I'm just back from the insert-moulding works. They need a pneumatic gripper with magnetic pick-up for a small robot. In one visit to the nest it sets down two steel inserts and takes away four moulded parts. They will take six a year, one for each new cell. Their fitters want to renew seals on a bench with hand tools.

Fixed by their equipment:
- Flange: ISO 9409-1-31.5-4-M5, with a 20 H7 recess and a 5 H7 pin hole. Keep 60 mm across free for the wrist.
- Nest: the tool docks in four 6 H7 bushes, 149 mm by 67 mm high, centred 64 mm below the flange axis. The robot presses with up to 100 N.
- Inserts: flat, upright, 3 mm thick, up to 0.1 kg each. Their seats are 153 mm apart, 68 mm below the flange axis and level with the bush faces.
- Parts: a centred row at 22 mm pitch, on pegs on a ledge 147 mm below the flange axis. Each is 10 mm tall, 2 to 4 mm thick along the row, and stands 15 mm out from the nest face. Thickness varies by 0.2 mm between cavities. The four weigh 0.2 kg. They must rise 10 mm before the robot backs off.
- Services, 0.7 m along the arm: air at 4 to 8 bar, normally 6, a six-tube coupler, 24 V DC and a 15-way D-sub. Valves can sit on the arm.

Targets:
- 2 kg at most, with hoses.
- Nest face no more than 65 mm from the flange.
- 240 mm wide at most, centred, supply bundles apart.
- Docked for 1 s at most.
- Robot acceleration 10 m/s².
- Nothing drops when air and power fail.
- The controller must know when the magnetic hold is off, whether the parts are lifted clear, and whether the parts gripper is open, holding or shut on nothing.

We have the usual machine shop with welding and sheet work, and suppliers for castings, mouldings, springs, grinding, cutting and coatings.

The designer's answer:

## What the nest and the robot ask

Going down while the robot brakes, a load feels 9.8 + 10 = 19.8 m/s². An insert then pulls with 0.1 × 19.8 = 2 N along its holding face, and each 50 g part with 1 N. Docking adds 100 N, perhaps all on one corner. Once docked, the robot cannot move down, so the tool needs its own lift.

## Getting close to the nest

1. **One flat frame.** A 10 mm plate of 6061, 180 mm wide, carries everything. Its tab bolts to the flange, with a 19.98 mm spigot ring and a 5 mm dowel. Two windows save about 45 g each.

2. **Heads pass through the frame.** A head is 93.5 mm long. Mounted wholly in front, it would put the nest face about 107 mm from the flange. A 16 mm shank through the plate brings that to 56 mm.

3. **Four pins dock first.** They are stainless 420 with hardened tips, and lead the inserts by 6 mm. Their shoulders land as the inserts do. Tips of 5.92 mm leave about 0.08 mm of play; the buyer has to say whether the bushes' places keep within it.

4. **The strips beside the heads.** Beside each head bore the frame has strips of 2.5 and 5.5 mm, the wider one drilled for an M5 set screw. With 100 N on one lower pin, 29.5 mm away, the section modulus of 122 mm³ gives 24 MPa. If the narrow strip had to carry it all, its 41.7 mm³ would see 71 MPa, against a yield of some 240 MPa. Repeated docking makes 3 × 24 = 72 MPa at the bore's edge, against a fatigue strength of some 95 MPa. The set screw also presses the shank on the narrow strip; its torque limit has to be worked out.

## Holding steel without power

5. **A permanent magnet moved by air.** An electromagnet drops its insert when power fails. Here a neodymium ring in a steel cup sits behind a closed aluminium face and withdraws 23 mm to let go. I estimate 15 N of pull. On the rubber friction ring, at a coefficient of 0.5, that holds 7.5 N against the 2 N needed.

6. **An 18 mm piston moves it.** At 4 bar, with 80% left after seal friction, it gives 0.8 × 226 mm² × 0.4 − 9.5 N of spring = 63 N to pull the magnet off. The spring keeps the magnet forward without air; it is not meant to bring it there.

## Lifting four parts off their pegs

7. **A 13 mm slide.** The jaws enter 4 mm above the parts, drop over them and lift them 13 mm. A 16 mm cylinder gives 0.8 × 173 mm² × 0.4 = 55 N upwards at 4 bar, against about 14 N for a loaded carriage of some 0.7 kg.

8. **Two guide rods.** A carriage hung on the piston rod alone could turn about it. Two ground 10 mm rods, 55 mm apart, run in bronze bushes. The coupling lets the piston rod float 0.25 mm sideways, so cylinder and guides do not fight.

9. **Down stops outside the cylinder.** Adjustable collars land on 3 mm rubber rings, 0.9 mm before the piston would reach its lower bumper.

## One squeeze for four parts

10. **Two carriers, one piston.** Four separate grippers would each need a drive within the 22 mm pitch. Instead, two steel carriers slide in T-slots, each with one jaw of every pair. A lever moves them against each other, so the jaws close centrally. The pads open to 6 mm, which leaves 1 mm each side of a 4 mm part.

11. **The lever multiplies.** Its arms are 15.5 and 7 mm. At 6 bar the 10 mm piston and its spring give (47 + 12) × 15.5/14 = 65 N a side before friction. The spring alone gives 13 N, also before friction, or 3.3 N a pair. Over two faces at a coefficient of 0.5 that holds 3.3 N, against 1 N.

12. **Foam pads.** Each jaw has 3 mm of foam, because rigid jaws on one carrier would grip only the thickest part.

## Six tubes and one plug

13. **Air.** Slide, clamp and heads take two lines each, so the heads share theirs through tees. The slide has 6 mm tube and two flow controls; the rest is 4 mm.

14. **Signals.** Five magnetic switches draw 4 × 10 + 15 = 55 mA: slide up, slide down, each magnet back, and a two-point switch in the clamp. Neither clamp signal means shut and empty.

15. **Bundles.** A bent 5 mm aluminium bracket below the wrist takes their pull through two ties. The air bundle is about 0.9 m long.

## Making six a year

Nothing justifies tooling.
- **Milled, 6061:** frame, cylinder body, side blocks, cross block, end caps, jaws. Sliding bores and slots are hard anodised, and their fits allow for it.
- **Milled, steel:** carriers and coupling block in C45, lever in 42CrMo4.
- **Turned:** pistons and rod cover in brass, the slide piston with a broached hexagon socket; piston rod, with two flats milled on its head, and centring ring in stainless 303; pins, guide rods, collars and magnet cups in steel; head bodies and noses in 6061.
- **Laser-cut:** top plates, loom bracket (then bent), rubber rings, foam pads.
- **Coiled:** both kinds of spring.
- **Bought:** O-rings, PTFE guide rings, magnets, bushes, switches, fittings, screws, plug and coupler.

## Assembly and service

1. Press dowels and centring ring into the frame.
2. Put the cover on the rod and screw on the piston with removable threadlocker. Slide them into the cylinder and fit the circlip. Screw the cylinder to the frame.
3. Build the clamp: carriers, piston, lever, pivot pin, right end cap, spring, left end cap, jaws.
4. Add coupling, guide rods, side blocks and collars.
5. Slide the carriage on from the front; the coupling slips over the rod's head. Align the right block on its rod before tightening.
6. Fit pins and heads, then fittings, bracket, tubes and leads.

## Check against the brief

- **Flange:** met, four holes for M5 screws on 31.5 mm, 19.98 mm spigot, 5 mm pin. **Wrist:** the bracket clears it, 33 mm from the axis. Two air tubes and the cable bundle pass at about 31 mm, so their lie is to be tested.
- **Docking and 100 N:** met for the load, 72 MPa at the bore's edge against some 95. Free entry of the pins hangs on the bushes' places, which the buyer has to confirm.
- **Insert places:** met, 153 mm apart, 68 mm below the axis. **Insert hold:** to be tested.
- **Part size and pitch:** met, 6 mm open for 4 mm, at 22 mm. Opened neighbouring jaws stay 2 mm apart. **Foam grip over the 0.2 mm spread:** to be tested.
- **Lift of 10 mm:** met, 13 mm.
- **Mass:** not shown. The modelled pieces come to about 1.8 kg, tubes and leads to some 0.2 kg more, and the check valves are still to come. That leaves nothing of the 2 kg, so frame and locating pins must be lightened and the whole weighed.
- **Nest face:** met, 56 mm of 65.
- **Width:** met. The tube loops reach about 103 mm to the left, of 120.
- **Docked time:** the strokes take 0.15 + 0.09 + 0.06 = 0.3 s. Valve delays are to be tested.
- **Six tubes, D-sub, 0.7 m:** met, with about 0.9 m of bundle.
- **Air from 4 to 8 bar:** to be tested. At 4 bar the clamp opens with 31 N against 17 N of spring and an estimated 11 N of friction, a thin margin.
- **Loss of air and power:** missed for clamp and slide; the magnets hold, to be tested. Seal friction may take up most of the clamp spring's 12 N if the foam settles: 12 − 11 = 1 N leaves 0.3 N a pair, against 1 N. The carriage may sink 13 mm. Before release a pilot-operated check valve must be added both in the clamp's closing line and at the cylinder's lower port, each with a hand vent to let the trapped air out before seal work; how long that air holds jaws and carriage has to be tested. The model has neither these valves nor their vents: their places, their tube runs and the pilot lines from the clamp's opening line and the slide's down line have to be worked out.
- **Signals:** provided; switching points to be tested. A 2 mm part stops each jaw at most 1 mm short of empty, less the foam's squeeze, so the foam must be chosen stiff enough. The heads report a withdrawn magnet, not a missing insert.
- **Seals with hand tools:** met for access. The rod seal's cover is captive between the rod's head and the piston, and strong threadlocker there would need heat, so a removable grade holds the piston. An 8 mm spanner grips the flats on the rod's head and a 5 mm hexagon key the piston; at 5 / cos 30° = 5.8 mm across its corners, the key passes the bumper's 6.5 mm bore. Whether that joint stays tight and sealed has to be tested.
- **Six a year:** met, with no tooling.

Two more points stay open. At full opening the lever's toe bears at most 0.3 mm inside the clamp piston's rim; tolerances and wear there are still to be calculated. The cross block passes 1 mm from the nest face; we must ask the buyer whether anything stands proud there.

design.py (build123d, millimetres) builds the pieces and their assembly, and ends with product, the parts list, where each made piece names the folder of its shop programs. Its other words: bodies: what moves as one, the first standing still; joins: how the copies of a body hold; joints: a tree, each at 0 in the pose drawn; lifted: off the floor for this move; stops: copies that meet at the end of a range; loops: pins that close a linkage; springs: their two ends; cables: drawn only; order: each copy with the way it comes from, and how far; show: about six seconds of the product at work; stands: false if it is held, hung or bolted down; mounted: what a wall, door or bench holds; along: threaded on before the wire is fixed; part_of: the larger machine; yearly: how many are made in a year; spec: the ratings, loads, sizes and flows of such a product; drives: what moves each axis; tools: tool points with their payload. Part 1 of 3:

FILE: design.py
"""Pneumatic end-of-arm tool: two air-shifted magnetic heads, four locating pins, and a guided slide with a four-pair jaw clamp."""
import functools
import math
from itertools import accumulate

from build123d import *


PITCH = {2.5: 0.45, 3: 0.5, 4: 0.7, 5: 0.8, 6: 1.0, 7: 1.0}  # ISO metric coarse
CORE = {2.5: 2.05, 3: 2.5, 4: 3.3, 5: 4.2, 6: 5.0, 7: 6.0}
CLEAR = {2.5: 2.9, 3: 3.4, 4: 4.5, 5: 5.5}
POINT = 0.3  # height of a 118 degree drill point, in diameters
LEAD = 0.5  # lead-in chamfer of seats and spigots
SMALL_LEAD = 0.3
EDGE_BREAK = 0.2  # of cut edges that a hand meets
RUN = 0.04  # play of running fits, off the shaft
SLIP = 0.02  # play of locating fits, off the shaft
COATED_SLIP = 0.07  # play of a bought pin in a hole that hard anodising then closes by 0.03
FREE_RUN = 0.1  # play of what another face already guides
PRESS, BUSH_PRESS = 0.02, 0.04  # interference of dowels and bushes
DOWEL_D, DOWEL_L = 3, 10  # ISO 2338
LEFT, RIGHT = -1, 1
SIDES = (LEFT, RIGHT)
UP, DOWN, FRONT, BACK = (0, 0, 1), (0, 0, -1), (0, -1, 0), (0, 1, 0)

# Frame: its front is y = 0
FRAME_W, FRAME_T = 180, 10
WING_Z0, WING_Z1, WING_CORNER = 18, 109, 12
TAB_W, TAB_TOP, TAB_CORNER, TAB_ROOT = 40, 157, 8, 6
# The tab's back is the tool's side of ISO 9409-1-31.5-4-M5: four M5 x 16 go from the front into the robot's flange,
# and a space of 60 mm across is kept free behind it for the wrist.
MOUNT_Z, MOUNT_BORE, MOUNT_CIRCLE, MOUNT_SCREW = 133, 20, 31.5, 5
MOUNT_DOWEL_D, MOUNT_DOWEL_L, MOUNT_DOWEL_DEPTH, MOUNT_DOWEL_OUT = 5, 10, 6, 4.5  # for the flange's 5 H7 hole
CENTRING_D, CENTRING_BORE, CENTRING_DEPTH, CENTRING_OUT = 22, 18, 3, 3  # a ring with a spigot for the flange's 20 H7 recess
WINDOW_X0, WINDOW_X1, WINDOW_Z0, WINDOW_Z1, WINDOW_R = 41.5, 66, 26, 93, 4
WAIST_H, WAIST_DEPTH, WAIST_R = 21, 4, 3.5
SPARE_X, SPARE_Z, SPARE_D = 51, 101.5, 8
PORT_WAY_D, LEAD_WAY_D, HEAD_LEAD_WAY_D = 10, 5, 3  # ways for the slide's elbows and three leads
LEAD_WAY, GROMMET_D, GROMMET_LIP = (15, 101), 7, 1

# Locating pins: they stand ahead of all else, enter the nest's bushes first and dock on their shoulders
PIN_X, PIN_Z, PIN_PITCH = 74.5, 69, 67
PIN_D, PIN_L, PIN_STEP_D, PIN_STEP_L, PIN_TIP_D, PIN_TIP_L = 12, 37, 9, 9, 5.92, 6  # the tips are 6 c8, so that all four enter H7 bushes without binding
PIN_NOSE_D, PIN_NOSE_L, PIN_CENTRE_D, PIN_ROOT = 4.4, 1.2, 2.5, 0.5
PIN_SEAT_D, PIN_SEAT_DEPTH, PIN_SPIGOT_L, PIN_SCREW, PIN_THREAD = 8, 5, 4.5, 5, 12

# Pick heads: lengths run from the face to the rear; each pulls 15 N on a steel insert
HEAD_X, HEAD_Z, HEAD_D, NOSE_L, NOSE_EDGE, BARREL_D = 76.5, 65, 25, 20, 0.6, 22.4
PAD_D, PAD_BORE, PAD_T, PAD_SEAT, PAD_PLAY = 23, 12, 0.8, 0.6, 0.1
CENTRE_D, CENTRE_DEPTH = 3, 0.8
INSERT_T = 3  # an insert on the head lands in the nest just as the pins dock
HEAD_REACH = PIN_L + PIN_STEP_L - INSERT_T - (PAD_T - PAD_SEAT)
FACE_T, HEAD_BORE, MAGNET_STROKE, HEAD_PISTON_L = 1.5, 18, 23, 7.4
NOSE_THREAD_D, NOSE_PITCH, NOSE_RELIEF, NOSE_SEAL_D, NOSE_SEAL_L = 22, 1, 4, 22.5, 4  # M22 x 1
BODY_L, SHANK_D, SPRING_SEAT_D, SPRING_SEAT_DEPTH = 92, 16, 12, 14.5
HEAD_ROD_D, HEAD_ROD_L, HEAD_ROD_SEAL_AT, CUP_SPIGOT_D = 6, 56, 53.5, 6
ROD_WAY_D, ROD_WAY_DEPTH, TAIL_WAY_D, TAIL_WAY_DEPTH = 4, 36, 2.5, 22  # the release air passes through the rod
MINI_PORT, HOLD_PORT_AT, AIRWAY_D, AIRWAY_DEPTH = 3, 4, 9, 57  # the hold air enters just behind the frame and passes round the rod
RELEASE_PORT, RELEASE_PORT_DEPTH = 7, 6  # M7 in the end of the rod's bore
FLAT_DEPTH, FLAT_W, HEAD_SET_SCREW = 0.5, 7, 5
MAGNET_D, MAGNET_BORE, MAGNET_T = 15, 4, 4
CUP_D, CUP_BASE, GLUE_GAP = 17.4, 1.5, 0.1
HEAD_RING_AT, HEAD_SEAL_AT = 0.8, 4.3
SPRING_D, SPRING_WIRE, SPRING_COILS, SPRING_FREE = 11, 0.7, 12, 64  # 5 to 9 N, 410 to 770 MPa
SPRING_BOSS_D, SPRING_BOSS_L = 9, 8  # a boss on the piston centres the spring and keeps it straight
SPRING_L = MAGNET_STROKE + SPRING_SEAT_DEPTH

# O-rings: bore, cord, diameter of the groove's floor, width of the groove
HEAD_SEAL = (15.5, 1.5, 15.4, 2)
NOSE_SEAL = (20, 1.5, 20.1, 2.15)
TAIL_SEAL = (4.2, 1.1, 4.1, 1.5)
SLIDE_SEAL = (13.5, 1.5, 13.55, 2)
COVER_SEAL = (15.5, 1.5, 15.6, 2)
ROD_SEAL = (5.5, 1.5, 8.45, 2)
CLAMP_SEAL = (7, 1.5, 7.35, 2)  # lightly squeezed and greased, so that the small piston opens the jaws at the lowest pressure

# Split PTFE guide rings keep the pistons off the hard-anodised bores: bore, thickness, floor and width of the groove
HEAD_RING = (18, 1, 15.92, 2.5)
SLIDE_RING = (16, 1, 13.92, 2)
CLAMP_RING = (10, 0.75, 8.42, 2.5)
PISTON_GAP, RING_SPLIT = 0.35, 0.6

# Slide cylinder: origin on its axis, in its underside
SLIDE_Y, SLIDE_STROKE = -21, 13
CYL_Z, CYL_W, CYL_FRONT, CYL_H, CYL_EDGE = 53, 32, -17, 44, 2.5
CYL_GROOVE_X0, CYL_GROOVE_X1, CYL_GROOVE_DEPTH = 3, 13.5, 2
CYL_TOP_HOLE_X, CYL_TOP_HOLE_Y, CYL_TOP_THREAD = 12, 2.5, 6
CYL_BORE, CYL_BORE_DEPTH, COVER_D, COVER_L = 16, 37, 18, 7.5
CLIP_BORE, CLIP_GROOVE_D, CLIP_GROOVE_W, CLIP_LAND, CLIP_T = 19, 20, 1.1, 1.5, 1  # DIN 472 - 19: the cover's O-ring passes bore and groove untouched
SEAL_LEAD_D, SEAL_LEAD_ANGLE = 18.8, 20  # behind the groove a lead-in to ISO 3601-2 squeezes it into the cover's seat
SEAL_LEAD_L = (SEAL_LEAD_D - COVER_D) / 2 / math.tan(math.radians(SEAL_LEAD_ANGLE))
COVER_AT = CLIP_LAND + CLIP_GROOVE_W
CYL_SCREW_X, CYL_SCREW_Z, CYL_DOWEL_Z, CYL_THREAD, DOWEL_DEPTH = 11.5, (7, 26), 16.5, 7.5, 6
CYL_PORT, CYL_PORT_DEPTH, CYL_PORT_Z, CYL_AIRWAY_D, CYL_AIRWAY_DEPTH = 5, 5.5, (11.8, 36), 2, 14.5  # M5 ports
PISTON_L, PISTON_RING_AT, PISTON_SEAL_AT, PISTON_HUB_D, SENSE_D, SENSE_T = 11, 0.8, 3.8, 10, 15, 4
BUMPER_BORE, BUMPER_T = 6.5, 1
ROD_D, ROD_HEAD_D, ROD_HEAD_T, ROD_THREAD, ROD_THREAD_L = 6, 9, 3, 4, 8
ROD_FLATS, PISTON_KEY, PISTON_KEY_DEPTH = 8, 5, PISTON_L - ROD_THREAD_L  # a spanner and a hexagon key part rod and piston, to free the cover and its rod seal
ROD_SEAL_AT, COVER_SEAL_AT = 1.5, 4
PISTON_Z = CYL_Z + CYL_BORE_DEPTH - BUMPER_T - PISTON_L

# Switches on the cylinder: across, along (towards the tab), high. Each senses 4 mm from its tip, which lies beyond the magnet's travel:
# "up" is on over the first 1.5 mm of the stroke and "down" over the last 2.2, and their slots trim that by 2 mm or more either way.
SWITCH_W, SWITCH_L, SWITCH_T, SWITCH_TAB_T, SWITCH_SLOT = 9, 21, 5, 1.2, (5.5, 13.5)
SWITCH_HOLE_X, SWITCH_LEAD_X, SWITCH_LEAD_Z, SWITCH_SCREW, SWITCH_THREAD = 1.5, -2.6, 3.2, 2.5, 4.6
UP_SWITCH_Z, UP_SWITCH_REACH, DOWN_SWITCH_Z, DOWN_SWITCH_REACH, DOWN_SWITCH_Y = 23, 11.5, 34, 7.5, -14
UP_SWITCH_X = (CYL_GROOVE_X0 + CYL_GROOVE_X1) / 2

# Side blocks: origin on the guide rod, at half height; drawn as the right one
GUIDE_X, GUIDE_D = 27.5, 10
BLOCK_Z, BLOCK_H, BLOCK_OUT, BLOCK_IN, BLOCK_FRONT, BLOCK_BEVEL = 65.5, 47, 8, -8.5, -13, 6.5
EAR_T, EAR_R, EAR_HOLE_X, EAR_HOLE_Z = 4, 2.5, 11, 17.5
EAR_OUT = WINDOW_X0 - GUIDE_X
BLOCK_DOWEL_Z, BUSH_D, BUSH_L = 14, 12, 15
PLATE_T, PLATE_BORE, PLATE_SCREW, PLATE_THREAD, PLATE_HOLES = 2.5, 10.6, 2.5, 4.6, ((4.5, -9.7), (-4.5, 10))
COLLAR_D, COLLAR_L, COLLAR_EDGE, STEM, STEM_L, STEM_TOP, NUT_T = 16, 12, 1.2, 6, 30, 129, 3
BUFFER_D, BUFFER_BORE, BUFFER_T = 15.4, 10.4, 3  # a rubber ring under each collar cushions the down stroke
COLLAR_BORE, COLLAR_BORE_DEPTH, GUIDE_TOP, GUIDE_TOP_THREAD = 10.2, 5, 110, 13
GUIDE_SEAT_DEPTH, GUIDE_STUD_L, GUIDE_RELIEF_D, GUIDE_RELIEF_W = 2, 9, 4.6, 2
TOMMY_D, TOMMY_DEPTH, TOMMY_Z = 3, 3, 8.5  # a bar in this hole holds the collar while its nut is locked
PLATE_Z = BLOCK_Z + BLOCK_H / 2
COLLAR_Z = PLATE_Z + PLATE_T + SLIDE_STROKE + BUFFER_T

# Cross block: origin in its underside, under the slide's axis
CROSS_Z, CROSS_W, CROSS_H, CROSS_FRONT, CROSS_BACK, CROSS_TOP_FRONT, CROSS_LIP = 12.5, 76, 21.5, -24, 19.5, -12, 5
SLOT_W, SLOT_Z0, SLOT_Z1, SLOT_R, SLOT_FLOOR = 41, 13.5, 20, 2.5, -3
GREASE_X, GREASE_D = 22, 2.8  # these holes lead to the mouths of the clamp's sleeves
CLAMP_Y, CLAMP_Z, CLAMP_BORE, CLAMP_WAY_D = -13, 7.5, 10, 10.2
SLEEVE_SEAT_D, SLEEVE_SEAT_DEPTH, SLEEVE_L, SLEEVE_DEPTH = 12, 16.3, 16, 14.5
PIVOT_Y, LEVER_ARM, NECK_W, NECK_H, TRACK_W, TRACK_H = 6, 7, 6, 3.5, 9, 10  # a T-slot on either side of the lever's pivot
LEVER_Z, LEVER_T, LEVER_W, LEVER_R, LEVER_TAIL = 6.5, 3, 5.4, 2, 3
LOBE_D, LOBE_FLANK, NOTCH_LEAD = 9, 35, 1  # a lobe of the lever lies in a notch of each carrier
TOE_ARM, TOE_D, TOE_FLANK, TOE_END, TOE_GROOVE_D = 15.5, 7, 22, 1.4, 3  # its toe lies in a groove round the piston
LEVER_WAY_W, LEVER_PLAY = 13, 0.1  # it slides in from the back
TOE_ROOM_X0, TOE_ROOM_X1, TOE_ROOM_Y0, TOE_ROOM_H, ROOM_R = -10, 6, -11.5, 9.8, 2.2
PIVOT_Z, PIVOT_L, PIVOT_PLAY, PIVOT_SCREW, PIVOT_THREAD, PUSH_WAY_D = 3, 12, 0.03, 4, 7.6, 2  # the pivot drops in, lies under a set screw and is pushed out from below
CLAMP_SWITCH_Y, CLAMP_SWITCH_Z, CLAMP_MAGNET_D, CLAMP_MAGNET_T = -10.5, 16.3, 4, 3  # the magnet gives 5.7 mT at the switch
CAP_T, CAP_INSET, CAP_R, CAP_STEP_Y, CAP_STEP_Z, CAP_THREAD = 2.5, 1, 2.2, -6.2, 11, 4.5
CAP_HOLES, CAP_LEAD_WAY_D = ((-4.5, 16), (14, 16)), 2.5
COUPLING_W, COUPLING_L, COUPLING_H, COUPLING_EDGE, COUPLING_HOLE_X = 26, 14, 13, 1, 9
COUPLING_THREAD, FLOAT, END_PLAY = 8, 0.5, 0.1
CROSS_TOP = CROSS_Z + CROSS_H
TRACKS = (PIVOT_Y - LEVER_ARM, PIVOT_Y + LEVER_ARM)
LEVER_RATIO = TOE_ARM / LEVER_ARM

# Jaws: four pairs, each with one jaw on either carrier
PAIRS, PAIR_PITCH, JAW_W, JAW_GAP, JAW_FRONT, JAW_BACK, JAW_H = 4, 22, 7, 1, -23, 18, 11.5
JAW_OPEN, JAW_PASS_W, JAW_PASS, JAW_NOTCH_W, JAW_NOTCH_H = 2.5, 7, 2.5, 7, 4
JAW_SEAT, JAW_SHOULDER = 1, 1.5  # jaw and carrier are halved into each other, which locates the jaw both ways
# Every jaw has a pad of firm closed-cell foam, free over its whole thickness, that evens out the four parts' sizes
GRIP_L, GRIP_H, GRIP_T, GRIP_R, GRIP_Z, FINGER_L = 15, 10, 3, 0.5, 5.5, 17.5
GRIP_Y = JAW_FRONT + GRIP_L / 2
CARRIER_DROP = CROSS_Z - JAW_H + 2 * JAW_SEAT
JAW_X = [(k - (PAIRS - 1) / 2) * PAIR_PITCH - (JAW_W + JAW_GAP) / 2 for k in range(PAIRS)]
CARRIER_X0, CARRIER_X1, CARRIER_THREAD = JAW_X[0] - JAW_W / 2 - JAW_SHOULDER, JAW_X[-1] + JAW_W / 2 + JAW_SHOULDER, 7
CARRIER_STEP_X, CARRIER_STEP_Z = -39.5, 0.5  # the outer end is cut back, so that at full opening it stays 1.5 off the clamp's tube
CLAMP_END = CROSS_W / 2 - SLEEVE_L + SLEEVE_DEPTH
CLAMP_X0, CLAMP_X1, CLAMP_RING_AT, CLAMP_SEAL_AT = JAW_OPEN * LEVER_RATIO - CLAMP_END, CLAMP_END - 2, 0.8, 4.3  # ends of the piston
# The closing spring lies in the piston and pushes with 11 to 17 N: without air that is 13 N a side before friction, which may take up nearly all of it; at 6 bar the jaws give 55
CLOSER_D, CLOSER_WIRE, CLOSER_COILS, CLOSER_FREE, CLOSER_SEAT_D, CLOSER_SEAT_DEPTH = 5.5, 0.7, 27, 45.5, 5.8, 25
CLOSER_L = CLAMP_X0 + CLOSER_SEAT_DEPTH + CLAMP_END

# Loom bracket: it carries the flow controls and takes the pull of both bundles, below the wrist
BRACKET_T, BRACKET_R, BRACKET_CORNER, SHELF_Z = 5, 6.5, 2, 76
FOOT_X0, FOOT_Z0, FOOT_Z1, FOOT_BEVEL, ROOT_X0, ROOT_X1 = -69, 90, 108, 5, -41, -17
SHELF_X0, SHELF_X1, SHELF_JOG, SHELF_END = -34, -3, (60, 98), 131
BRACKET_HOLE, BRACKET_BLIND_HOLES, BLIND_THREAD = (-63.5, 104), ((-36, 98), (-23, 98)), 6
WRAP_START, SHELF_TIES, SHELF_TIE_W, TIE_NOTCH = 102, (108, 123), 4.5, 2
SPACER_L, SPACER_FLATS, SPACER_STUD, SPACER_THREAD = 20, 5.5, 4, 8

# Air lines, leads and their fittings
BIG_TUBE, SMALL_TUBE, LEAD_D, THIN_LEAD_D, TRUNK_D = 6, 4, 2.6, 2.2, 11
VALVE_EYE, VALVE_TILT, VALVE_L, VALVE_D, VALVE_T, VALVE_EYE_X, VALVE_EYE_Y = (-51, 102.5), 30, 40, 11, 12, 8, 7.5
MINI_RISE, BARB_ROOT, BARB_END, ELBOW_RISE, ELBOW_REACH, RELEASE_RISE, RELEASE_REACH = 5, 3.2, 8.8, 16, 18, 8, 16
TEE_EYE, TEE_EYE_AT, TEE_D, TEE_REACH = (19, 43), 6.5, 9, 16
GASKET_T, MINI_GASKET_D, GASKET_D, RELEASE_GASKET_D = 0.5, 4.6, 7.8, 9.8
ROUND_SWITCH_D, ROUND_SWITCH_L, HEAD_SWITCH_AT, HEAD_SWITCH_ANGLE, BAND_W, BAND_T = 4, 16, 20.5, 55, 3, 0.3  # the angle rises from the outer side
COIL_X, COIL_Y, COIL_Z, COIL_W, COIL_L, COIL_PITCH, COIL_TURNS, SADDLE_H, SADDLE_D = 2.5, -22, 102.4, 33, 18, 3, 3, 3.2, 1.6  # low enough for the key of the lowest flange screw
WRAP_T, WRAP_PITCH, WRAP_GAP, AIR_WRAP_D, GREY_WRAP_D, JUNCTION_D, JUNCTION_L = 0.8, 9, 0.6, 17, 12, 18, 40
PLUG_AT, PLUG_TURN, HOOD_W, HOOD_L, HOOD_T, HOOD_CORNER, NECK_L, BOOT_L = (-129.5, 11.5), 41, 41, 28, 15, 11.5, 7, 18
JACK_PITCH, JACK_D, JACK_EAR, JACK_HEAD_D, JACK_HEAD_L = 33.3, 2.8, 4, 5, 4
COUPLER_AT, COUPLER_TILT, COUPLER_TURN, COUPLER_ROLL = (-98.5, -48, 21.8), 14, 2, 14


# ---------------------------------------------------------------- features

def facing(points, normal):
    """Places on a face, with z out of the metal."""
    return Locations(*(Plane(p, z_dir=normal).location for p in points))


def hole(d, depth, lead=0.0, point=False):
    """A hole of full diameter to depth, with a lead-in and the drill's point."""
    below = (Align.CENTER, Align.CENTER, Align.MAX)
    Hole(d / 2, depth)
    if lead:
        Cone(d / 2, d / 2 + lead, lead, align=below, mode=Mode.SUBTRACT)
    if point:
        with Locations((0, 0, -depth)):
            Cone(0, d / 2, POINT * d, align=below, mode=Mode.SUBTRACT)


def core_depth(size, thread):
    return thread + 2 * PITCH[size]


def tapped(size, thread, lead=0.0):
    """A blind tapped hole over its core hole."""
    hole(size, thread, lead)
    hole(CORE[size], core_depth(size, thread), point=True)


def outline(corners, plane=Plane.XY):
    """A sketch through corners (u, v) or (u, v, radius)."""
    with BuildSketch() as shape:
        Polygon(*(c[:2] for c in corners), align=None)
        for u, v, radius in (c for c in corners if len(c) == 3):
            fillet(shape.vertices().sort_by_distance((u, v, 0))[0], radius)
    face = shape.sketch.face()
    return plane * (face if face.normal_at().Z > 0 else -face)


def turned(*profile):
    """Revolves a half section of (diameter, z) or (diameter, z, radius) about z."""
    revolve(outline([(d / 2, *rest) for d, *rest in profile], Plane.XZ), Axis.Z)


def groove(seal, at, d):
    """The groove of an O-ring or guide ring from z = at, in a face of diameter d."""
    floor, width = seal[2:]
    with BuildSketch(Plane.XY.offset(at)) as band:
        Circle(max(floor, d + 1) / 2 if floor < d else floor / 2)
        Circle(min(floor, d - 1) / 2 if floor > d else floor / 2, mode=Mode.SUBTRACT)
    extrude(band.sketch, width, mode=Mode.SUBTRACT)


def rod(d, length, at=(0, 0, 0), along=UP, mode=Mode.ADD, sides=0):
    """A round boss or bore from a point; with sides, a prism of that width across flats."""
    with BuildSketch(Plane(at, z_dir=along)) as end:
        RegularPolygon(d / 2, sides, major_radius=False) if sides else Circle(d / 2)
    extrude(end.sketch, length, mode=mode)


def box_corners(u0, u1, v0, v1, radius=0):
    return [(u, v, radius) if radius else (u, v) for u, v in ((u0, v0), (u1, v0), (u1, v1), (u0, v1))]


def mirrored(corners):
    return [(-c[0], *c[1:]) for c in reversed(corners)]


# ---------------------------------------------------------------- frame and pins

FRAME_HALF = [(FRAME_W / 2 - WING_CORNER, WING_Z0), (FRAME_W / 2, WING_Z0 + WING_CORNER), (FRAME_W / 2, WING_Z1 - WING_CORNER), (FRAME_W / 2 - WING_CORNER, WING_Z1),
              (TAB_W / 2, WING_Z1, TAB_ROOT), (TAB_W / 2, TAB_TOP - TAB_CORNER), (TAB_W / 2 - TAB_CORNER, TAB_TOP)]
FRAME_OUTLINE = FRAME_HALF + mirrored(FRAME_HALF)
WINDOW = [(WINDOW_X0, WINDOW_Z0, WINDOW_R), (WINDOW_X1, WINDOW_Z0, WINDOW_R), (WINDOW_X1, WINDOW_Z1, WINDOW_R), (WINDOW_X0, WINDOW_Z1, WINDOW_R),
          (WINDOW_X0, BLOCK_Z + WAIST_H / 2, WAIST_R), (WINDOW_X0 - WAIST_DEPTH, BLOCK_Z + WAIST_H / 2 - WAIST_DEPTH, WAIST_R),
          (WINDOW_X0 - WAIST_DEPTH, BLOCK_Z - WAIST_H / 2 + WAIST_DEPTH, WAIST_R), (WINDOW_X0, BLOCK_Z - WAIST_H / 2, WAIST_R)]


def on_mount_circle(angle, y):
    return (MOUNT_CIRCLE / 2 * math.cos(math.radians(angle)), y, MOUNT_Z + MOUNT_CIRCLE / 2 * math.sin(math.radians(angle)))


MOUNT_HOLES = [on_mount_circle(90 * k, 0) for k in range(4)]
MOUNT_DOWEL = [on_mount_circle(45, FRAME_T)]
PIN_SPOTS = [(s * PIN_X, 0, PIN_Z + k * PIN_PITCH / 2) for s in SIDES for k in (1, -1)]
HEAD_SPOTS = [(s * HEAD_X, 0, HEAD_Z) for s in SIDES]
SPARE_SPOTS = [(s * SPARE_X, 0, SPARE_Z) for s in SIDES]
REAR_SCREW_SPOTS = [(s * CYL_SCREW_X, 0, CYL_Z + z) for s in SIDES for z in CYL_SCREW_Z] + [(s * GUIDE_X, 0, BLOCK_Z) for s in SIDES]
# Only the left side block is dowelled; the right one lines up on its guide rod before its screws are tightened
DOWEL_SPOTS = [(s * CYL_SCREW_X, 0, CYL_Z + CYL_DOWEL_Z) for s in SIDES] + [(LEFT * GUIDE_X, 0, BLOCK_Z + k * BLOCK_DOWEL_Z) for k in (1, -1)]
EAR_SPOTS = [(s * (GUIDE_X + EAR_HOLE_X), 0, BLOCK_Z + k * EAR_HOLE_Z) for s in SIDES for k in (1, -1)]
PORT_SPOTS = [(0, 0, CYL_Z + z) for z in CYL_PORT_Z]
BRACKET_SPOT, LEAD_SPOT = (BRACKET_HOLE[0], 0, BRACKET_HOLE[1]), (LEAD_WAY[0], 0, LEAD_WAY[1])
BLIND_SPOTS = [(x, FRAME_T, z) for x, z in (*BRACKET_BLIND_HOLES, TEE_EYE)]
SWITCH_PEAK = (BARREL_D + ROUND_SWITCH_D) / 2
HEAD_LEAD_SPOTS = [(s * (HEAD_X + SWITCH_PEAK * math.cos(math.radians(HEAD_SWITCH_ANGLE))), 0, HEAD_Z + SWITCH_PEAK * math.sin(math.radians(HEAD_SWITCH_ANGLE))) for s in SIDES]
# Where a through hole comes out at the back: places, diameter and chamfer
FRAME_EXITS = [([(x, FRAME_T, z) for x, _, z in spots], d, size) for spots, d, size in (
    (MOUNT_HOLES, CLEAR[MOUNT_SCREW], EDGE_BREAK), (PIN_SPOTS, CLEAR[PIN_SCREW], EDGE_BREAK), (REAR_SCREW_SPOTS, CLEAR[4], EDGE_BREAK),
    (DOWEL_SPOTS, DOWEL_D - PRESS, EDGE_BREAK), ([*EAR_SPOTS, BRACKET_SPOT], 3, EDGE_BREAK), (HEAD_LEAD_SPOTS, HEAD_LEAD_WAY_D, SMALL_LEAD),
    ([LEAD_SPOT], LEAD_WAY_D, SMALL_LEAD), (SPARE_SPOTS, SPARE_D, EDGE_BREAK), (PORT_SPOTS, PORT_WAY_D, EDGE_BREAK), (HEAD_SPOTS, SHANK_D, EDGE_BREAK))]


def make_frame():
    with BuildPart() as frame:
        extrude(outline(FRAME_OUTLINE, Plane.XZ), -FRAME_T)
        for window in (WINDOW, mirrored(WINDOW)):
            extrude(outline(window, Plane.XZ), -FRAME_T, mode=Mode.SUBTRACT)
        with facing([(0, 0, MOUNT_Z)], FRONT):
            hole(MOUNT_BORE, FRAME_T, LEAD)
        with facing([(0, FRAME_T, MOUNT_Z)], BACK):
            hole(CENTRING_D, CENTRING_DEPTH, SMALL_LEAD)
        with facing(MOUNT_HOLES, FRONT):
            hole(CLEAR[MOUNT_SCREW], FRAME_T, EDGE_BREAK)
        with facing(MOUNT_DOWEL, BACK):
            hole(MOUNT_DOWEL_D - PRESS, MOUNT_DOWEL_DEPTH, SMALL_LEAD, point=True)
        with facing(SPARE_SPOTS, FRONT):
            hole(SPARE_D, FRAME_T, EDGE_BREAK)
        with facing(PIN_SPOTS, FRONT):
            hole(PIN_SEAT_D, PIN_SEAT_DEPTH, LEAD)
            hole(CLEAR[PIN_SCREW], FRAME_T)
        with facing(HEAD_SPOTS, FRONT):
            hole(SHANK_D, FRAME_T, LEAD)
        with facing(REAR_SCREW_SPOTS, FRONT):
            hole(CLEAR[4], FRAME_T, EDGE_BREAK)
        with facing(DOWEL_SPOTS, FRONT):
            hole(DOWEL_D - PRESS, FRAME_T, SMALL_LEAD)
        with facing([*EAR_SPOTS, BRACKET_SPOT], FRONT):
            hole(3, FRAME_T, EDGE_BREAK)
        with facing(BLIND_SPOTS, BACK):
            tapped(3, BLIND_THREAD, EDGE_BREAK)
        with facing(HEAD_LEAD_SPOTS, FRONT):
            hole(HEAD_LEAD_WAY_D, FRAME_T, SMALL_LEAD)
        with facing(PORT_SPOTS, FRONT):
            hole(PORT_WAY_D, FRAME_T, EDGE_BREAK)
        with facing([LEAD_SPOT], FRONT):
            hole(LEAD_WAY_D, FRAME_T, SMALL_LEAD)
        for s in SIDES:
            with facing([(s * FRAME_W / 2, FRAME_T / 2, HEAD_Z)], (s, 0, 0)):
                hole(HEAD_SET_SCREW, FRAME_W / 2 - HEAD_X, EDGE_BREAK)
        for spots, d, size in FRAME_EXITS:
            with facing(spots, BACK):
                hole(d, size, size)
    return frame.part


CENTRING_SEAT_D, CENTRING_SPIGOT_D = CENTRING_D + BUSH_PRESS, MOUNT_BORE - SLIP
CENTRING_PROFILE = [(CENTRING_SPIGOT_D - 2 * LEAD, CENTRING_OUT), (CENTRING_SPIGOT_D, CENTRING_OUT - LEAD), (CENTRING_SPIGOT_D, 0), (CENTRING_SEAT_D, 0)]


def make_centring_ring():
    with BuildPart() as ring:
        turned((CENTRING_BORE, CENTRING_OUT), *CENTRING_PROFILE, (CENTRING_SEAT_D, SMALL_LEAD - CENTRING_DEPTH),
               (CENTRING_SEAT_D - 2 * SMALL_LEAD, -CENTRING_DEPTH), (CENTRING_BORE, -CENTRING_DEPTH))
    return ring.part


BEND_END = BRACKET_R + BRACKET_T
VALVE_EYES = [(VALVE_EYE[0] - k * 2 * VALVE_EYE_X * math.cos(math.radians(VALVE_TILT)), VALVE_EYE[1] - k * 2 * VALVE_EYE_X * math.sin(math.radians(VALVE_TILT))) for k in range(2)]
FOOT_OUTLINE = [(x, z - SHELF_Z, *r) for x, z, *r in (
    (ROOT_X1, SHELF_Z + BEND_END), (ROOT_X1, FOOT_Z1 - FOOT_BEVEL, BRACKET_CORNER), (ROOT_X1 - FOOT_BEVEL, FOOT_Z1, BRACKET_CORNER), (FOOT_X0, FOOT_Z1, BRACKET_CORNER),
    (FOOT_X0, FOOT_Z0, BRACKET_CORNER), (ROOT_X0, FOOT_Z0, BRACKET_CORNER), (ROOT_X0, SHELF_Z + BEND_END))]
FOOT_HOLES, FOOT_THREADS = ([(x, BRACKET_T, z - SHELF_Z) for x, z in spots] for spots in ((BRACKET_HOLE, *BRACKET_BLIND_HOLES), VALVE_EYES))


def shelf_edge(root_x, x, inward):
    """One edge of the shelf from the bend to the end, with a notch for each tie."""
    half = SHELF_TIE_W / 2 + 0.5
    notches = [c for y in SHELF_TIES for c in ((x, y - half), (x + inward * TIE_NOTCH, y - half), (x + inward * TIE_NOTCH, y + half), (x, y + half))]
    corners = [(root_x, FRAME_T + BEND_END), (root_x, SHELF_JOG[0], 10), (x, SHELF_JOG[1], 10), *((*c, 0.6) for c in notches), (x, SHELF_END, BRACKET_CORNER)]
    return [(u, y - FRAME_T, *r) for u, y, *r in corners]


SHELF_OUTLINE = shelf_edge(ROOT_X0, SHELF_X0, RIGHT) + shelf_edge(ROOT_X1, SHELF_X1, LEFT)[::-1]


def make_loom_bracket():
    """Its foot lies on y = 0 and its shelf on z = 0."""
    with BuildPart() as bracket:
        extrude(outline(SHELF_OUTLINE), BRACKET_T)
        revolve(outline(box_corners(ROOT_X0, ROOT_X1, 0, BRACKET_T), Plane.XZ.offset(-BEND_END)), Axis((0, BEND_END, BEND_END), (-1, 0, 0)), 90)
        extrude(outline(FOOT_OUTLINE, Plane.XZ), -BRACKET_T)
        with facing(FOOT_HOLES, BACK):
            hole(CLEAR[3], BRACKET_T)
        with facing(FOOT_THREADS, BACK):
            hole(3, BRACKET_T)
    return bracket.part


PIN_END = PIN_L + PIN_STEP_L + PIN_TIP_L
PIN_FRONT = [(PIN_NOSE_D, PIN_END), (PIN_TIP_D, PIN_END - PIN_NOSE_L), (PIN_TIP_D, PIN_L + PIN_STEP_L), (PIN_STEP_D - 2 * LEAD, PIN_L + PIN_STEP_L),
             (PIN_STEP_D, PIN_L + PIN_STEP_L - LEAD), (PIN_STEP_D, PIN_L, PIN_ROOT), (PIN_D - 2 * LEAD, PIN_L), (PIN_D, PIN_L - LEAD)]
PIN_REAR = [(PIN_SEAT_D - SLIP - 2 * SMALL_LEAD, -PIN_SPIGOT_L), (PIN_SEAT_D - SLIP, SMALL_LEAD - PIN_SPIGOT_L), (PIN_SEAT_D - SLIP, 0, PIN_ROOT), (PIN_D, 0)]


def make_locating_pin():
    with BuildPart() as pin:
        turned((0, -PIN_SPIGOT_L), *PIN_REAR, *reversed(PIN_FRONT), (PIN_CENTRE_D, PIN_END), (0, PIN_END - PIN_CENTRE_D / 2))
        with facing([(0, 0, -PIN_SPIGOT_L)], DOWN):
            tapped(PIN_SCREW, PIN_THREAD)
    return pin.part


# ---------------------------------------------------------------- pick head

NOSE_THREAD_Z0, NOSE_THREAD_Z1 = FACE_T + NOSE_RELIEF, NOSE_L - NOSE_SEAL_L
NOSE_RELIEF_D = NOSE_THREAD_D + 0.2


def make_head_nose():
    """A cap that screws over the barrel until its floor meets the barrel's end."""
    with BuildPart() as nose:
        turned((0, 0), (HEAD_D - 2 * SMALL_LEAD, 0), (HEAD_D, SMALL_LEAD), (HEAD_D, NOSE_L - NOSE_EDGE), (HEAD_D - 2 * NOSE_EDGE, NOSE_L), (NOSE_SEAL_D + 2 * SMALL_LEAD, NOSE_L),
               (NOSE_SEAL_D, NOSE_L - LEAD), (NOSE_SEAL_D, NOSE_THREAD_Z1), (NOSE_THREAD_D, NOSE_THREAD_Z1), (NOSE_THREAD_D, NOSE_THREAD_Z0), (NOSE_RELIEF_D, NOSE_THREAD_Z0),
               (NOSE_RELIEF_D, FACE_T), (0, FACE_T))
        with BuildSketch():
            Circle((PAD_D + PAD_PLAY) / 2)
            Circle((PAD_BORE - PAD_PLAY) / 2, mode=Mode.SUBTRACT)
        extrude(amount=PAD_SEAT, mode=Mode.SUBTRACT)
        with facing([(0, 0, 0)], DOWN):
            hole(CENTRE_D, CENTRE_DEPTH)
    return nose.part


def make_ring(d, bore, length):
    with BuildPart() as ring:
        with BuildSketch():
            Circle(d / 2)
            Circle(bore / 2, mode=Mode.SUBTRACT)
        extrude(amount=length)
    return ring.part


def make_friction_ring():
    return make_ring(PAD_D, PAD_BORE, PAD_T)


def make_head_spring():
    # The room that its coils take
    return make_ring(SPRING_D, SPRING_D - 2 * SPRING_WIRE, SPRING_L)


CUP_DEPTH = MAGNET_T + GLUE_GAP
CUP_L = CUP_DEPTH + CUP_BASE
BARREL_L, BARREL_DEPTH, BODY_THREAD_L = HEAD_REACH - FACE_T, CUP_L + HEAD_PISTON_L + MAGNET_STROKE, NOSE_THREAD_Z1 - FACE_T
HOLD_PORT = (SHANK_D / 2 - FLAT_DEPTH, 0, BARREL_L + FRAME_T + HOLD_PORT_AT)
FLAT_Z0, FLAT_Z1 = BARREL_L + (FRAME_T - FLAT_W) / 2, HOLD_PORT[2] + FLAT_W / 2
BODY_FRONT = [(NOSE_THREAD_D - 1.4, 0), (NOSE_THREAD_D, 0.7), (NOSE_THREAD_D, BODY_THREAD_L + 1), (BARREL_D, BODY_THREAD_L + 1), (BARREL_D, BARREL_L)]
BODY_REAR = [(SHANK_D - RUN - 2 * LEAD, BODY_L), (SHANK_D - RUN, BODY_L - LEAD), (SHANK_D - RUN, BARREL_L)]


def make_head_body():
    """Barrel and shank in one; one flat takes the set screw and the hold port."""
    with BuildPart() as body:
        turned((0, 0), *BODY_FRONT, *reversed(BODY_REAR), (0, BODY_L))
        groove(NOSE_SEAL, BODY_THREAD_L, NOSE_SEAL_D)
        with facing([(0, 0, 0)], DOWN):
            hole(HEAD_BORE, BARREL_DEPTH, LEAD)
            hole(SPRING_SEAT_D, BARREL_DEPTH + SPRING_SEAT_DEPTH)
            hole(AIRWAY_D, AIRWAY_DEPTH, point=True)
            hole(HEAD_ROD_D, BODY_L)
        with facing([(0, 0, BODY_L)], UP):
            hole(RELEASE_PORT, RELEASE_PORT_DEPTH)
        extrude(outline(box_corners(HOLD_PORT[0], SHANK_D, FLAT_Z0, FLAT_Z1), Plane.XZ), SHANK_D, both=True, mode=Mode.SUBTRACT)
        with facing([HOLD_PORT], (1, 0, 0)):
            hole(MINI_PORT, HOLD_PORT[0])
    return body.part


HEAD_PISTON_D, TAIL_D, CUP_SPIGOT_L = HEAD_BORE - PISTON_GAP, HEAD_ROD_D - 1.5 * FREE_RUN, CUP_BASE - GLUE_GAP
HEAD_PISTON_FRONT = [(CUP_SPIGOT_D - GLUE_GAP - 2 * SMALL_LEAD, -CUP_SPIGOT_L), (CUP_SPIGOT_D - GLUE_GAP, SMALL_LEAD - CUP_SPIGOT_L), (CUP_SPIGOT_D - GLUE_GAP, 0), (HEAD_PISTON_D, 0)]
SPRING_BOSS_END = HEAD_PISTON_L + SPRING_BOSS_L
HEAD_PISTON_REAR = [(TAIL_D - 2 * SMALL_LEAD, HEAD_ROD_L), (TAIL_D, HEAD_ROD_L - SMALL_LEAD), (TAIL_D, SPRING_BOSS_END),
                    (SPRING_BOSS_D - 4 * LEAD, SPRING_BOSS_END), (SPRING_BOSS_D, SPRING_BOSS_END - 2 * LEAD), (SPRING_BOSS_D, HEAD_PISTON_L),
                    (HEAD_PISTON_D - 2 * SMALL_LEAD, HEAD_PISTON_L), (HEAD_PISTON_D, HEAD_PISTON_L - SMALL_LEAD)]


def make_head_piston():
    with BuildPart() as piston:
        turned((0, -CUP_SPIGOT_L), *HEAD_PISTON_FRONT, *reversed(HEAD_PISTON_REAR), (0, HEAD_ROD_L))
        groove(HEAD_RING, HEAD_RING_AT, HEAD_BORE)
        groove(HEAD_SEAL, HEAD_SEAL_AT, HEAD_BORE)
        groove(TAIL_SEAL, HEAD_ROD_SEAL_AT, HEAD_ROD_D)
        with facing([(0, 0, -CUP_SPIGOT_L)], DOWN):
            hole(ROD_WAY_D, ROD_WAY_DEPTH, point=True)
        with facing([(0, 0, HEAD_ROD_L)], UP):
            hole(TAIL_WAY_D, TAIL_WAY_DEPTH, point=True)
    return piston.part


def make_magnet_cup():
    with BuildPart() as cup:
        turned((0, 0), (CUP_D, 0), (CUP_D, CUP_L - SMALL_LEAD), (CUP_D - 2 * SMALL_LEAD, CUP_L), (0, CUP_L))
        with facing([(0, 0, 0)], DOWN):
            hole(MAGNET_D + GLUE_GAP, CUP_DEPTH, SMALL_LEAD)
            hole(CUP_SPIGOT_D, CUP_L)
    return cup.part


# ---------------------------------------------------------------- slide

CYL_BACK = -SLIDE_Y
CYL_OUTLINE = [(CYL_EDGE - CYL_W / 2, CYL_FRONT), (CYL_W / 2, CYL_FRONT), (CYL_W / 2, CYL_BACK), (-CYL_W / 2, CYL_BACK), (-CYL_W / 2, CYL_FRONT + CYL_EDGE)]
CYL_TOP_HOLES = [(s * CYL_TOP_HOLE_X, CYL_TOP_HOLE_Y, CYL_H) for s in SIDES]
CYL_SCREWS = [(s * CYL_SCREW_X, CYL_BACK, z) for s in SIDES for z in CYL_SCREW_Z]
CYL_DOWELS = [(s * CYL_SCREW_X, CYL_BACK, CYL_DOWEL_Z) for s in SIDES]
CYL_PORTS = [(0, CYL_BACK, z) for z in CYL_PORT_Z]
UP_SWITCH_HOLE = (UP_SWITCH_X - SWITCH_HOLE_X, CYL_FRONT + CYL_GROOVE_DEPTH, UP_SWITCH_Z - UP_SWITCH_REACH)
DOWN_SWITCH_HOLE = (CYL_W / 2, DOWN_SWITCH_Y + SWITCH_HOLE_X, DOWN_SWITCH_Z + DOWN_SWITCH_REACH)


def make_cylinder_body():
    with BuildPart() as body:
        extrude(outline(CYL_OUTLINE), CYL_H)
        extrude(outline(box_corners(CYL_GROOVE_X0, CYL_GROOVE_X1, CYL_FRONT, CYL_FRONT + CYL_GROOVE_DEPTH)), CYL_H, mode=Mode.SUBTRACT)
        with facing([(0, 0, 0)], DOWN):
            hole(CYL_BORE, CYL_BORE_DEPTH)
            hole(COVER_D, COVER_AT + COVER_L)
            hole(CLIP_BORE, COVER_AT, SMALL_LEAD)
        with Locations((0, 0, COVER_AT + SEAL_LEAD_L / 2)):
            Cone(SEAL_LEAD_D / 2, COVER_D / 2, SEAL_LEAD_L, mode=Mode.SUBTRACT)
        with facing([(0, 0, COVER_AT + COVER_L)], DOWN):
            hole(CYL_BORE, LEAD, SMALL_LEAD)
        rod(CLIP_GROOVE_D, CLIP_GROOVE_W, (0, 0, CLIP_LAND), mode=Mode.SUBTRACT)
        with facing(CYL_TOP_HOLES, UP):
            tapped(3, CYL_TOP_THREAD)
        with facing(CYL_SCREWS, BACK):
            tapped(4, CYL_THREAD)
        with facing(CYL_DOWELS, BACK):
            hole(DOWEL_D + COATED_SLIP, DOWEL_DEPTH, SMALL_LEAD, point=True)
        with facing(CYL_PORTS, BACK):
            tapped(CYL_PORT, CYL_PORT_DEPTH)
            hole(CYL_AIRWAY_D, CYL_AIRWAY_DEPTH, point=True)
        with facing([UP_SWITCH_HOLE], FRONT):
            tapped(SWITCH_SCREW, SWITCH_THREAD)
        with facing([DOWN_SWITCH_HOLE], (1, 0, 0)):
            tapped(SWITCH_SCREW, SWITCH_THREAD)
    return body.part


def make_rod_cover():
    d = COVER_D - RUN
    with BuildPart() as cover:
        turned((0, 0), (d, 0), (d, COVER_L - SMALL_LEAD), (d - 2 * SMALL_LEAD, COVER_L), (0, COVER_L))
        with facing([(0, 0, 0)], DOWN):
            hole(ROD_D, COVER_L, SMALL_LEAD)
        groove(COVER_SEAL, COVER_SEAL_AT, COVER_D)
        groove(ROD_SEAL, ROD_SEAL_AT, ROD_D)
    return cover.part


PISTON_D, HUB_D, HUB_Z = CYL_BORE - PISTON_GAP, PISTON_HUB_D - GLUE_GAP, PISTON_L - SENSE_T - GLUE_GAP
PISTON_TOP = [(HUB_D - 2 * SMALL_LEAD, PISTON_L), (HUB_D, PISTON_L - SMALL_LEAD), (HUB_D, HUB_Z), (PISTON_D - 2 * SMALL_LEAD, HUB_Z), (PISTON_D, HUB_Z - SMALL_LEAD)]


def make_slide_piston():
    with BuildPart() as piston:
        turned((0, 0), (PISTON_D, 0), *reversed(PISTON_TOP), (0, PISTON_L))
        groove(SLIDE_RING, PISTON_RING_AT, CYL_BORE)
        groove(SLIDE_SEAL, PISTON_SEAL_AT, CYL_BORE)
        with facing([(0, 0, PISTON_L)], UP):
            hole(ROD_THREAD, PISTON_L)
        rod(PISTON_KEY, PISTON_KEY_DEPTH, (0, 0, PISTON_L), DOWN, Mode.SUBTRACT, 6)
    return piston.part


ROD_SHOULDER = PISTON_Z - CROSS_TOP
ROD_L = ROD_SHOULDER + ROD_THREAD_L
ROD_RELIEF_D, ROD_RELIEF_W = 3, 1.5
ROD_FLAT = box_corners(ROD_FLATS / 2, ROD_HEAD_D, 0, ROD_HEAD_T)
ROD_PROFILE = [(ROD_THREAD - 2 * LEAD, ROD_L), (ROD_THREAD, ROD_L - LEAD), (ROD_THREAD, ROD_SHOULDER), (ROD_D - RUN - 2 * SMALL_LEAD, ROD_SHOULDER),
               (ROD_D - RUN, ROD_SHOULDER - 2 * SMALL_LEAD), (ROD_D - RUN, ROD_HEAD_T), (ROD_HEAD_D - 2 * SMALL_LEAD, ROD_HEAD_T), (ROD_HEAD_D, ROD_HEAD_T - SMALL_LEAD)]


def make_piston_rod():
    with BuildPart() as shaft:
        turned((0, 0), (ROD_HEAD_D, 0), *reversed(ROD_PROFILE), (0, ROD_L))
        groove((0, 0, ROD_RELIEF_D, ROD_RELIEF_W), ROD_SHOULDER, ROD_THREAD)
        for flat in (ROD_FLAT, mirrored(ROD_FLAT)):
            extrude(outline(flat, Plane.YZ), ROD_HEAD_D, both=True, mode=Mode.SUBTRACT)
    return shaft.part


def make_bumper():
    return make_ring(PISTON_HUB_D, BUMPER_BORE, BUMPER_T)


BLOCK_NOSE = [(BLOCK_IN, CYL_BACK), (BLOCK_IN, BLOCK_FRONT + BLOCK_BEVEL), (BLOCK_IN + BLOCK_BEVEL, BLOCK_FRONT), (BLOCK_OUT, BLOCK_FRONT)]
BLOCK_SECTION = [*BLOCK_NOSE, (BLOCK_OUT, CYL_BACK - EAR_T), (EAR_OUT, CYL_BACK - EAR_T), (EAR_OUT, CYL_BACK)]
EAR_HALF = [(EAR_OUT - WAIST_DEPTH, WAIST_H / 2 - WAIST_DEPTH, WAIST_R), (EAR_OUT, WAIST_H / 2, WAIST_R), (EAR_OUT, BLOCK_H / 2, EAR_R), (BLOCK_IN, BLOCK_H / 2)]
BLOCK_FOOT = EAR_HALF + [(c[0], -c[1], *c[2:]) for c in reversed(EAR_HALF)]
BLOCK_EARS = [(EAR_HOLE_X, CYL_BACK, k * EAR_HOLE_Z) for k in (1, -1)]
BLOCK_DOWELS = [(0, CYL_BACK, k * BLOCK_DOWEL_Z) for k in (1, -1)]


def make_side_block():
    """Alike at both ends, so that it serves on the left when turned over."""
    with BuildPart() as block:
        extrude(outline(BLOCK_SECTION), BLOCK_H / 2, both=True)
        extrude(outline(BLOCK_FOOT, Plane.XZ), CYL_BACK, both=True, mode=Mode.INTERSECT)
        for k in (1, -1):
            with facing([(0, 0, k * BLOCK_H / 2)], (0, 0, k)):
                hole(BUSH_D, BLOCK_H, SMALL_LEAD)
            with facing([(x, y, k * BLOCK_H / 2) for x, y in PLATE_HOLES], (0, 0, k)):
                tapped(PLATE_SCREW, PLATE_THREAD)
        with facing(BLOCK_EARS, BACK):
            hole(CLEAR[3], EAR_T)
        with facing(BLOCK_DOWELS, BACK):
            hole(DOWEL_D + SLIP, DOWEL_DEPTH, SMALL_LEAD, point=True)
        with facing([(0, CYL_BACK, 0)], BACK):
            tapped(4, CYL_THREAD)
    return block.part


PLATE_OUTLINE = [(x, min(y, CYL_BACK - EAR_T), 1) for x, y in (*BLOCK_NOSE, (BLOCK_OUT, CYL_BACK))]


def make_top_plate():
    with BuildPart() as plate:
        extrude(outline(PLATE_OUTLINE), PLATE_T)
        with facing([(0, 0, PLATE_T)], UP):
            hole(PLATE_BORE, PLATE_T)
        with facing([(x, y, PLATE_T) for x, y in PLATE_HOLES], UP):
            hole(CLEAR[PLATE_SCREW], PLATE_T)
    return plate.part


GUIDE_Z = CROSS_TOP - GUIDE_SEAT_DEPTH
GUIDE_L, GUIDE_ROD_D = GUIDE_TOP - GUIDE_Z, GUIDE_D - RUN
GUIDE_FOOT = [(STEM - 1.4, -GUIDE_STUD_L), (STEM, 0.7 - GUIDE_STUD_L), (STEM, 0), (GUIDE_ROD_D - 2 * SMALL_LEAD, 0), (GUIDE_ROD_D, SMALL_LEAD)]
GUIDE_HEAD = [(GUIDE_ROD_D - 2 * LEAD, GUIDE_L), (GUIDE_ROD_D, GUIDE_L - 2 * LEAD)]


def make_guide_rod():
    with BuildPart() as guide:
        turned((0, -GUIDE_STUD_L), *GUIDE_FOOT, *reversed(GUIDE_HEAD), (0, GUIDE_L))
        groove((0, 0, GUIDE_RELIEF_D, GUIDE_RELIEF_W), -GUIDE_RELIEF_W, STEM)
        with facing([(0, 0, GUIDE_L)], UP):
            tapped(STEM, GUIDE_TOP_THREAD)
    return guide.part


def make_stop_collar():
    with BuildPart() as collar:
        rod(COLLAR_D, COLLAR_L)
        chamfer(collar.edges().sort_by(Axis.Z)[-1], COLLAR_EDGE)
        chamfer(collar.edges().sort_by(Axis.Z)[0], SMALL_LEAD)
        with facing([(0, 0, 0)], DOWN):
            hole(COLLAR_BORE, COLLAR_BORE_DEPTH, SMALL_LEAD)
            hole(STEM, COLLAR_L)
        with facing([(0, COLLAR_D / 2, TOMMY_Z)], BACK):
            hole(TOMMY_D, TOMMY_DEPTH, point=True)
    return collar.part


def make_stop_buffer():
    return make_ring(BUFFER_D, BUFFER_BORE, BUFFER_T)


COUPLING_OUTLINE = box_corners(-COUPLING_W / 2, COUPLING_W / 2, -COUPLING_L / 2, COUPLING_L / 2, COUPLING_EDGE)
COUPLING_SLOTS = ((ROD_D + FLOAT, COUPLING_H), (ROD_HEAD_D + FLOAT, ROD_HEAD_T + END_PLAY))


def make_coupling_block():
    """Its stepped slot, open to the back, takes the piston rod's head and lets it float."""
    with BuildPart() as block:
        extrude(outline(COUPLING_OUTLINE), COUPLING_H)
        for width, height in COUPLING_SLOTS:
            with BuildSketch():
                with Locations((0, COUPLING_L / 2)):
                    SlotCenterToCenter(COUPLING_L, width, rotation=90)
            extrude(amount=height, mode=Mode.SUBTRACT)
        with facing([(s * COUPLING_HOLE_X, 0, 0) for s in SIDES], DOWN):
            hole(CLEAR[3], COUPLING_H)
    return block.part

# ---------------------------------------------------------------- clamp

CROSS_SECTION = [(CROSS_FRONT, 0), (CROSS_BACK, 0), (CROSS_BACK, CROSS_H), (CROSS_TOP_FRONT, CROSS_H), (CROSS_FRONT, CROSS_LIP)]
TOE_ROOM = box_corners(TOE_ROOM_X0, TOE_ROOM_X1, TOE_ROOM_Y0, TRACKS[0], ROOM_R)
LEVER_WAY = box_corners(-LEVER_WAY_W / 2, LEVER_WAY_W / 2, LEVER_Z - LEVER_PLAY, LEVER_Z + LEVER_T + LEVER_PLAY, LEVER_T / 2 + LEVER_PLAY / 2)
PIVOT_DEPTH, SWITCH_SEAT_D, SWITCH_SEAT_DEPTH = CROSS_H - PIVOT_Z + SMALL_LEAD, ROUND_SWITCH_D + FREE_RUN, ROUND_SWITCH_L + END_PLAY
FRONT_SLOT = box_corners(-SLOT_W / 2, SLOT_W / 2, SLOT_Z0, SLOT_Z1, SLOT_R)


def tee_section(y, z0, play):
    half = [(NECK_W / 2 - play, z0), (NECK_W / 2 - play, NECK_H + play), (TRACK_W / 2 - 4 * play, NECK_H + play), (TRACK_W / 2 - 4 * play, TRACK_H - play)]
    return [(y + u, v) for u, v in half + mirrored(half)]


def make_cross_block():
    with BuildPart() as block:
        extrude(outline(CROSS_SECTION, Plane.YZ), CROSS_W / 2, both=True)
        for y in TRACKS:
            extrude(outline(tee_section(y, 0, 0), Plane.YZ), CROSS_W / 2, both=True, mode=Mode.SUBTRACT)
        extrude(outline(TOE_ROOM), TOE_ROOM_H, mode=Mode.SUBTRACT)
        extrude(outline(LEVER_WAY, Plane.XZ.offset(-CROSS_BACK)), CROSS_BACK - TRACKS[0], mode=Mode.SUBTRACT)
        extrude(outline(FRONT_SLOT, Plane.XZ.offset(-SLOT_FLOOR)), SLOT_FLOOR - CROSS_FRONT, mode=Mode.SUBTRACT)
        for s in SIDES:
            with facing([(s * CROSS_W / 2, CLAMP_Y, CLAMP_Z)], (s, 0, 0)):
                hole(SLEEVE_SEAT_D, SLEEVE_SEAT_DEPTH, SMALL_LEAD)
            with facing([(s * (CROSS_W / 2 - SLEEVE_SEAT_DEPTH), CLAMP_Y, CLAMP_Z)], (s, 0, 0)):
                hole(CLAMP_WAY_D, CROSS_W / 2, SMALL_LEAD)
            with facing([(s * CROSS_W / 2, y, z) for y, z in CAP_HOLES], (s, 0, 0)):
                tapped(3, CAP_THREAD)
        with facing([(CROSS_W / 2, CLAMP_SWITCH_Y, CLAMP_SWITCH_Z)], (1, 0, 0)):
            hole(SWITCH_SEAT_D, SWITCH_SEAT_DEPTH, SMALL_LEAD)
        with facing([(s * GREASE_X, CROSS_FRONT, CLAMP_Z) for s in SIDES], FRONT):
            hole(GREASE_D, CLAMP_Y - CROSS_FRONT)
        with facing([(s * GUIDE_X, 0, CROSS_H) for s in SIDES], UP):
            hole(GUIDE_D, GUIDE_SEAT_DEPTH, SMALL_LEAD)
            hole(STEM, CROSS_H - TRACK_H)
        with facing([(s * COUPLING_HOLE_X, 0, CROSS_H) for s in SIDES], UP):
            tapped(3, COUPLING_THREAD)
        with facing([(0, PIVOT_Y, CROSS_H)], UP):
            tapped(PIVOT_SCREW, PIVOT_THREAD)
            hole(DOWEL_D + COATED_SLIP, PIVOT_DEPTH, point=True)
            hole(PUSH_WAY_D, CROSS_H)
    return block.part


CAP_OUTLINE = [(CROSS_FRONT + CAP_INSET, CAP_INSET / 2), (CAP_STEP_Y, CAP_INSET / 2), (CAP_STEP_Y, CAP_STEP_Z, CAP_R), (CROSS_BACK - CAP_INSET, CAP_STEP_Z),
               (CROSS_BACK - CAP_INSET, CROSS_H - CAP_INSET), (CROSS_TOP_FRONT + CAP_INSET / 2, CROSS_H - CAP_INSET), (CROSS_FRONT + CAP_INSET, CROSS_LIP)]


SLEEVE_D = SLEEVE_SEAT_D - FREE_RUN


def make_end_cap():
    """Flange and cylinder sleeve in one, as on the right; x = 0 is the face that bears on the cross block."""
    mouth = (-SLEEVE_L, CLAMP_Y, CLAMP_Z)
    with BuildPart() as cap:
        extrude(outline(CAP_OUTLINE, Plane.YZ), CAP_T)
        rod(SLEEVE_D, SLEEVE_L, mouth, (1, 0, 0))
        chamfer(cap.edges().filter_by(GeomType.CIRCLE).sort_by(Axis.X)[0], SMALL_LEAD)
        with facing([mouth], (-1, 0, 0)):
            hole(CLAMP_BORE, SLEEVE_DEPTH, SMALL_LEAD)
            hole(MINI_PORT, SLEEVE_L + CAP_T)
        with facing([(0, y, z) for y, z in CAP_HOLES], (-1, 0, 0)):
            hole(CLEAR[3], CAP_T)
    return cap.part


def make_right_end_cap():
    """It shuts the clamp's switch in and lets its lead out."""
    with BuildPart() as cap:
        add(make_end_cap())
        with facing([(0, CLAMP_SWITCH_Y, CLAMP_SWITCH_Z)], (-1, 0, 0)):
            hole(CAP_LEAD_WAY_D, CAP_T)
    return cap.part


def make_left_end_cap():
    with BuildPart() as cap:
        add(make_end_cap())
        mirror(about=Plane.YZ, mode=Mode.REPLACE)
    return cap.part


CLAMP_PISTON_D, TOE_GROOVE_W = CLAMP_BORE - PISTON_GAP, TOE_D + RUN
CLAMP_RINGS = (CLAMP_X0 + CLAMP_RING_AT, CLAMP_X1 - CLAMP_RING_AT - CLAMP_RING[3])
CLAMP_GROOVES = (CLAMP_X0 + CLAMP_SEAL_AT, CLAMP_X1 - CLAMP_SEAL_AT - CLAMP_SEAL[3])
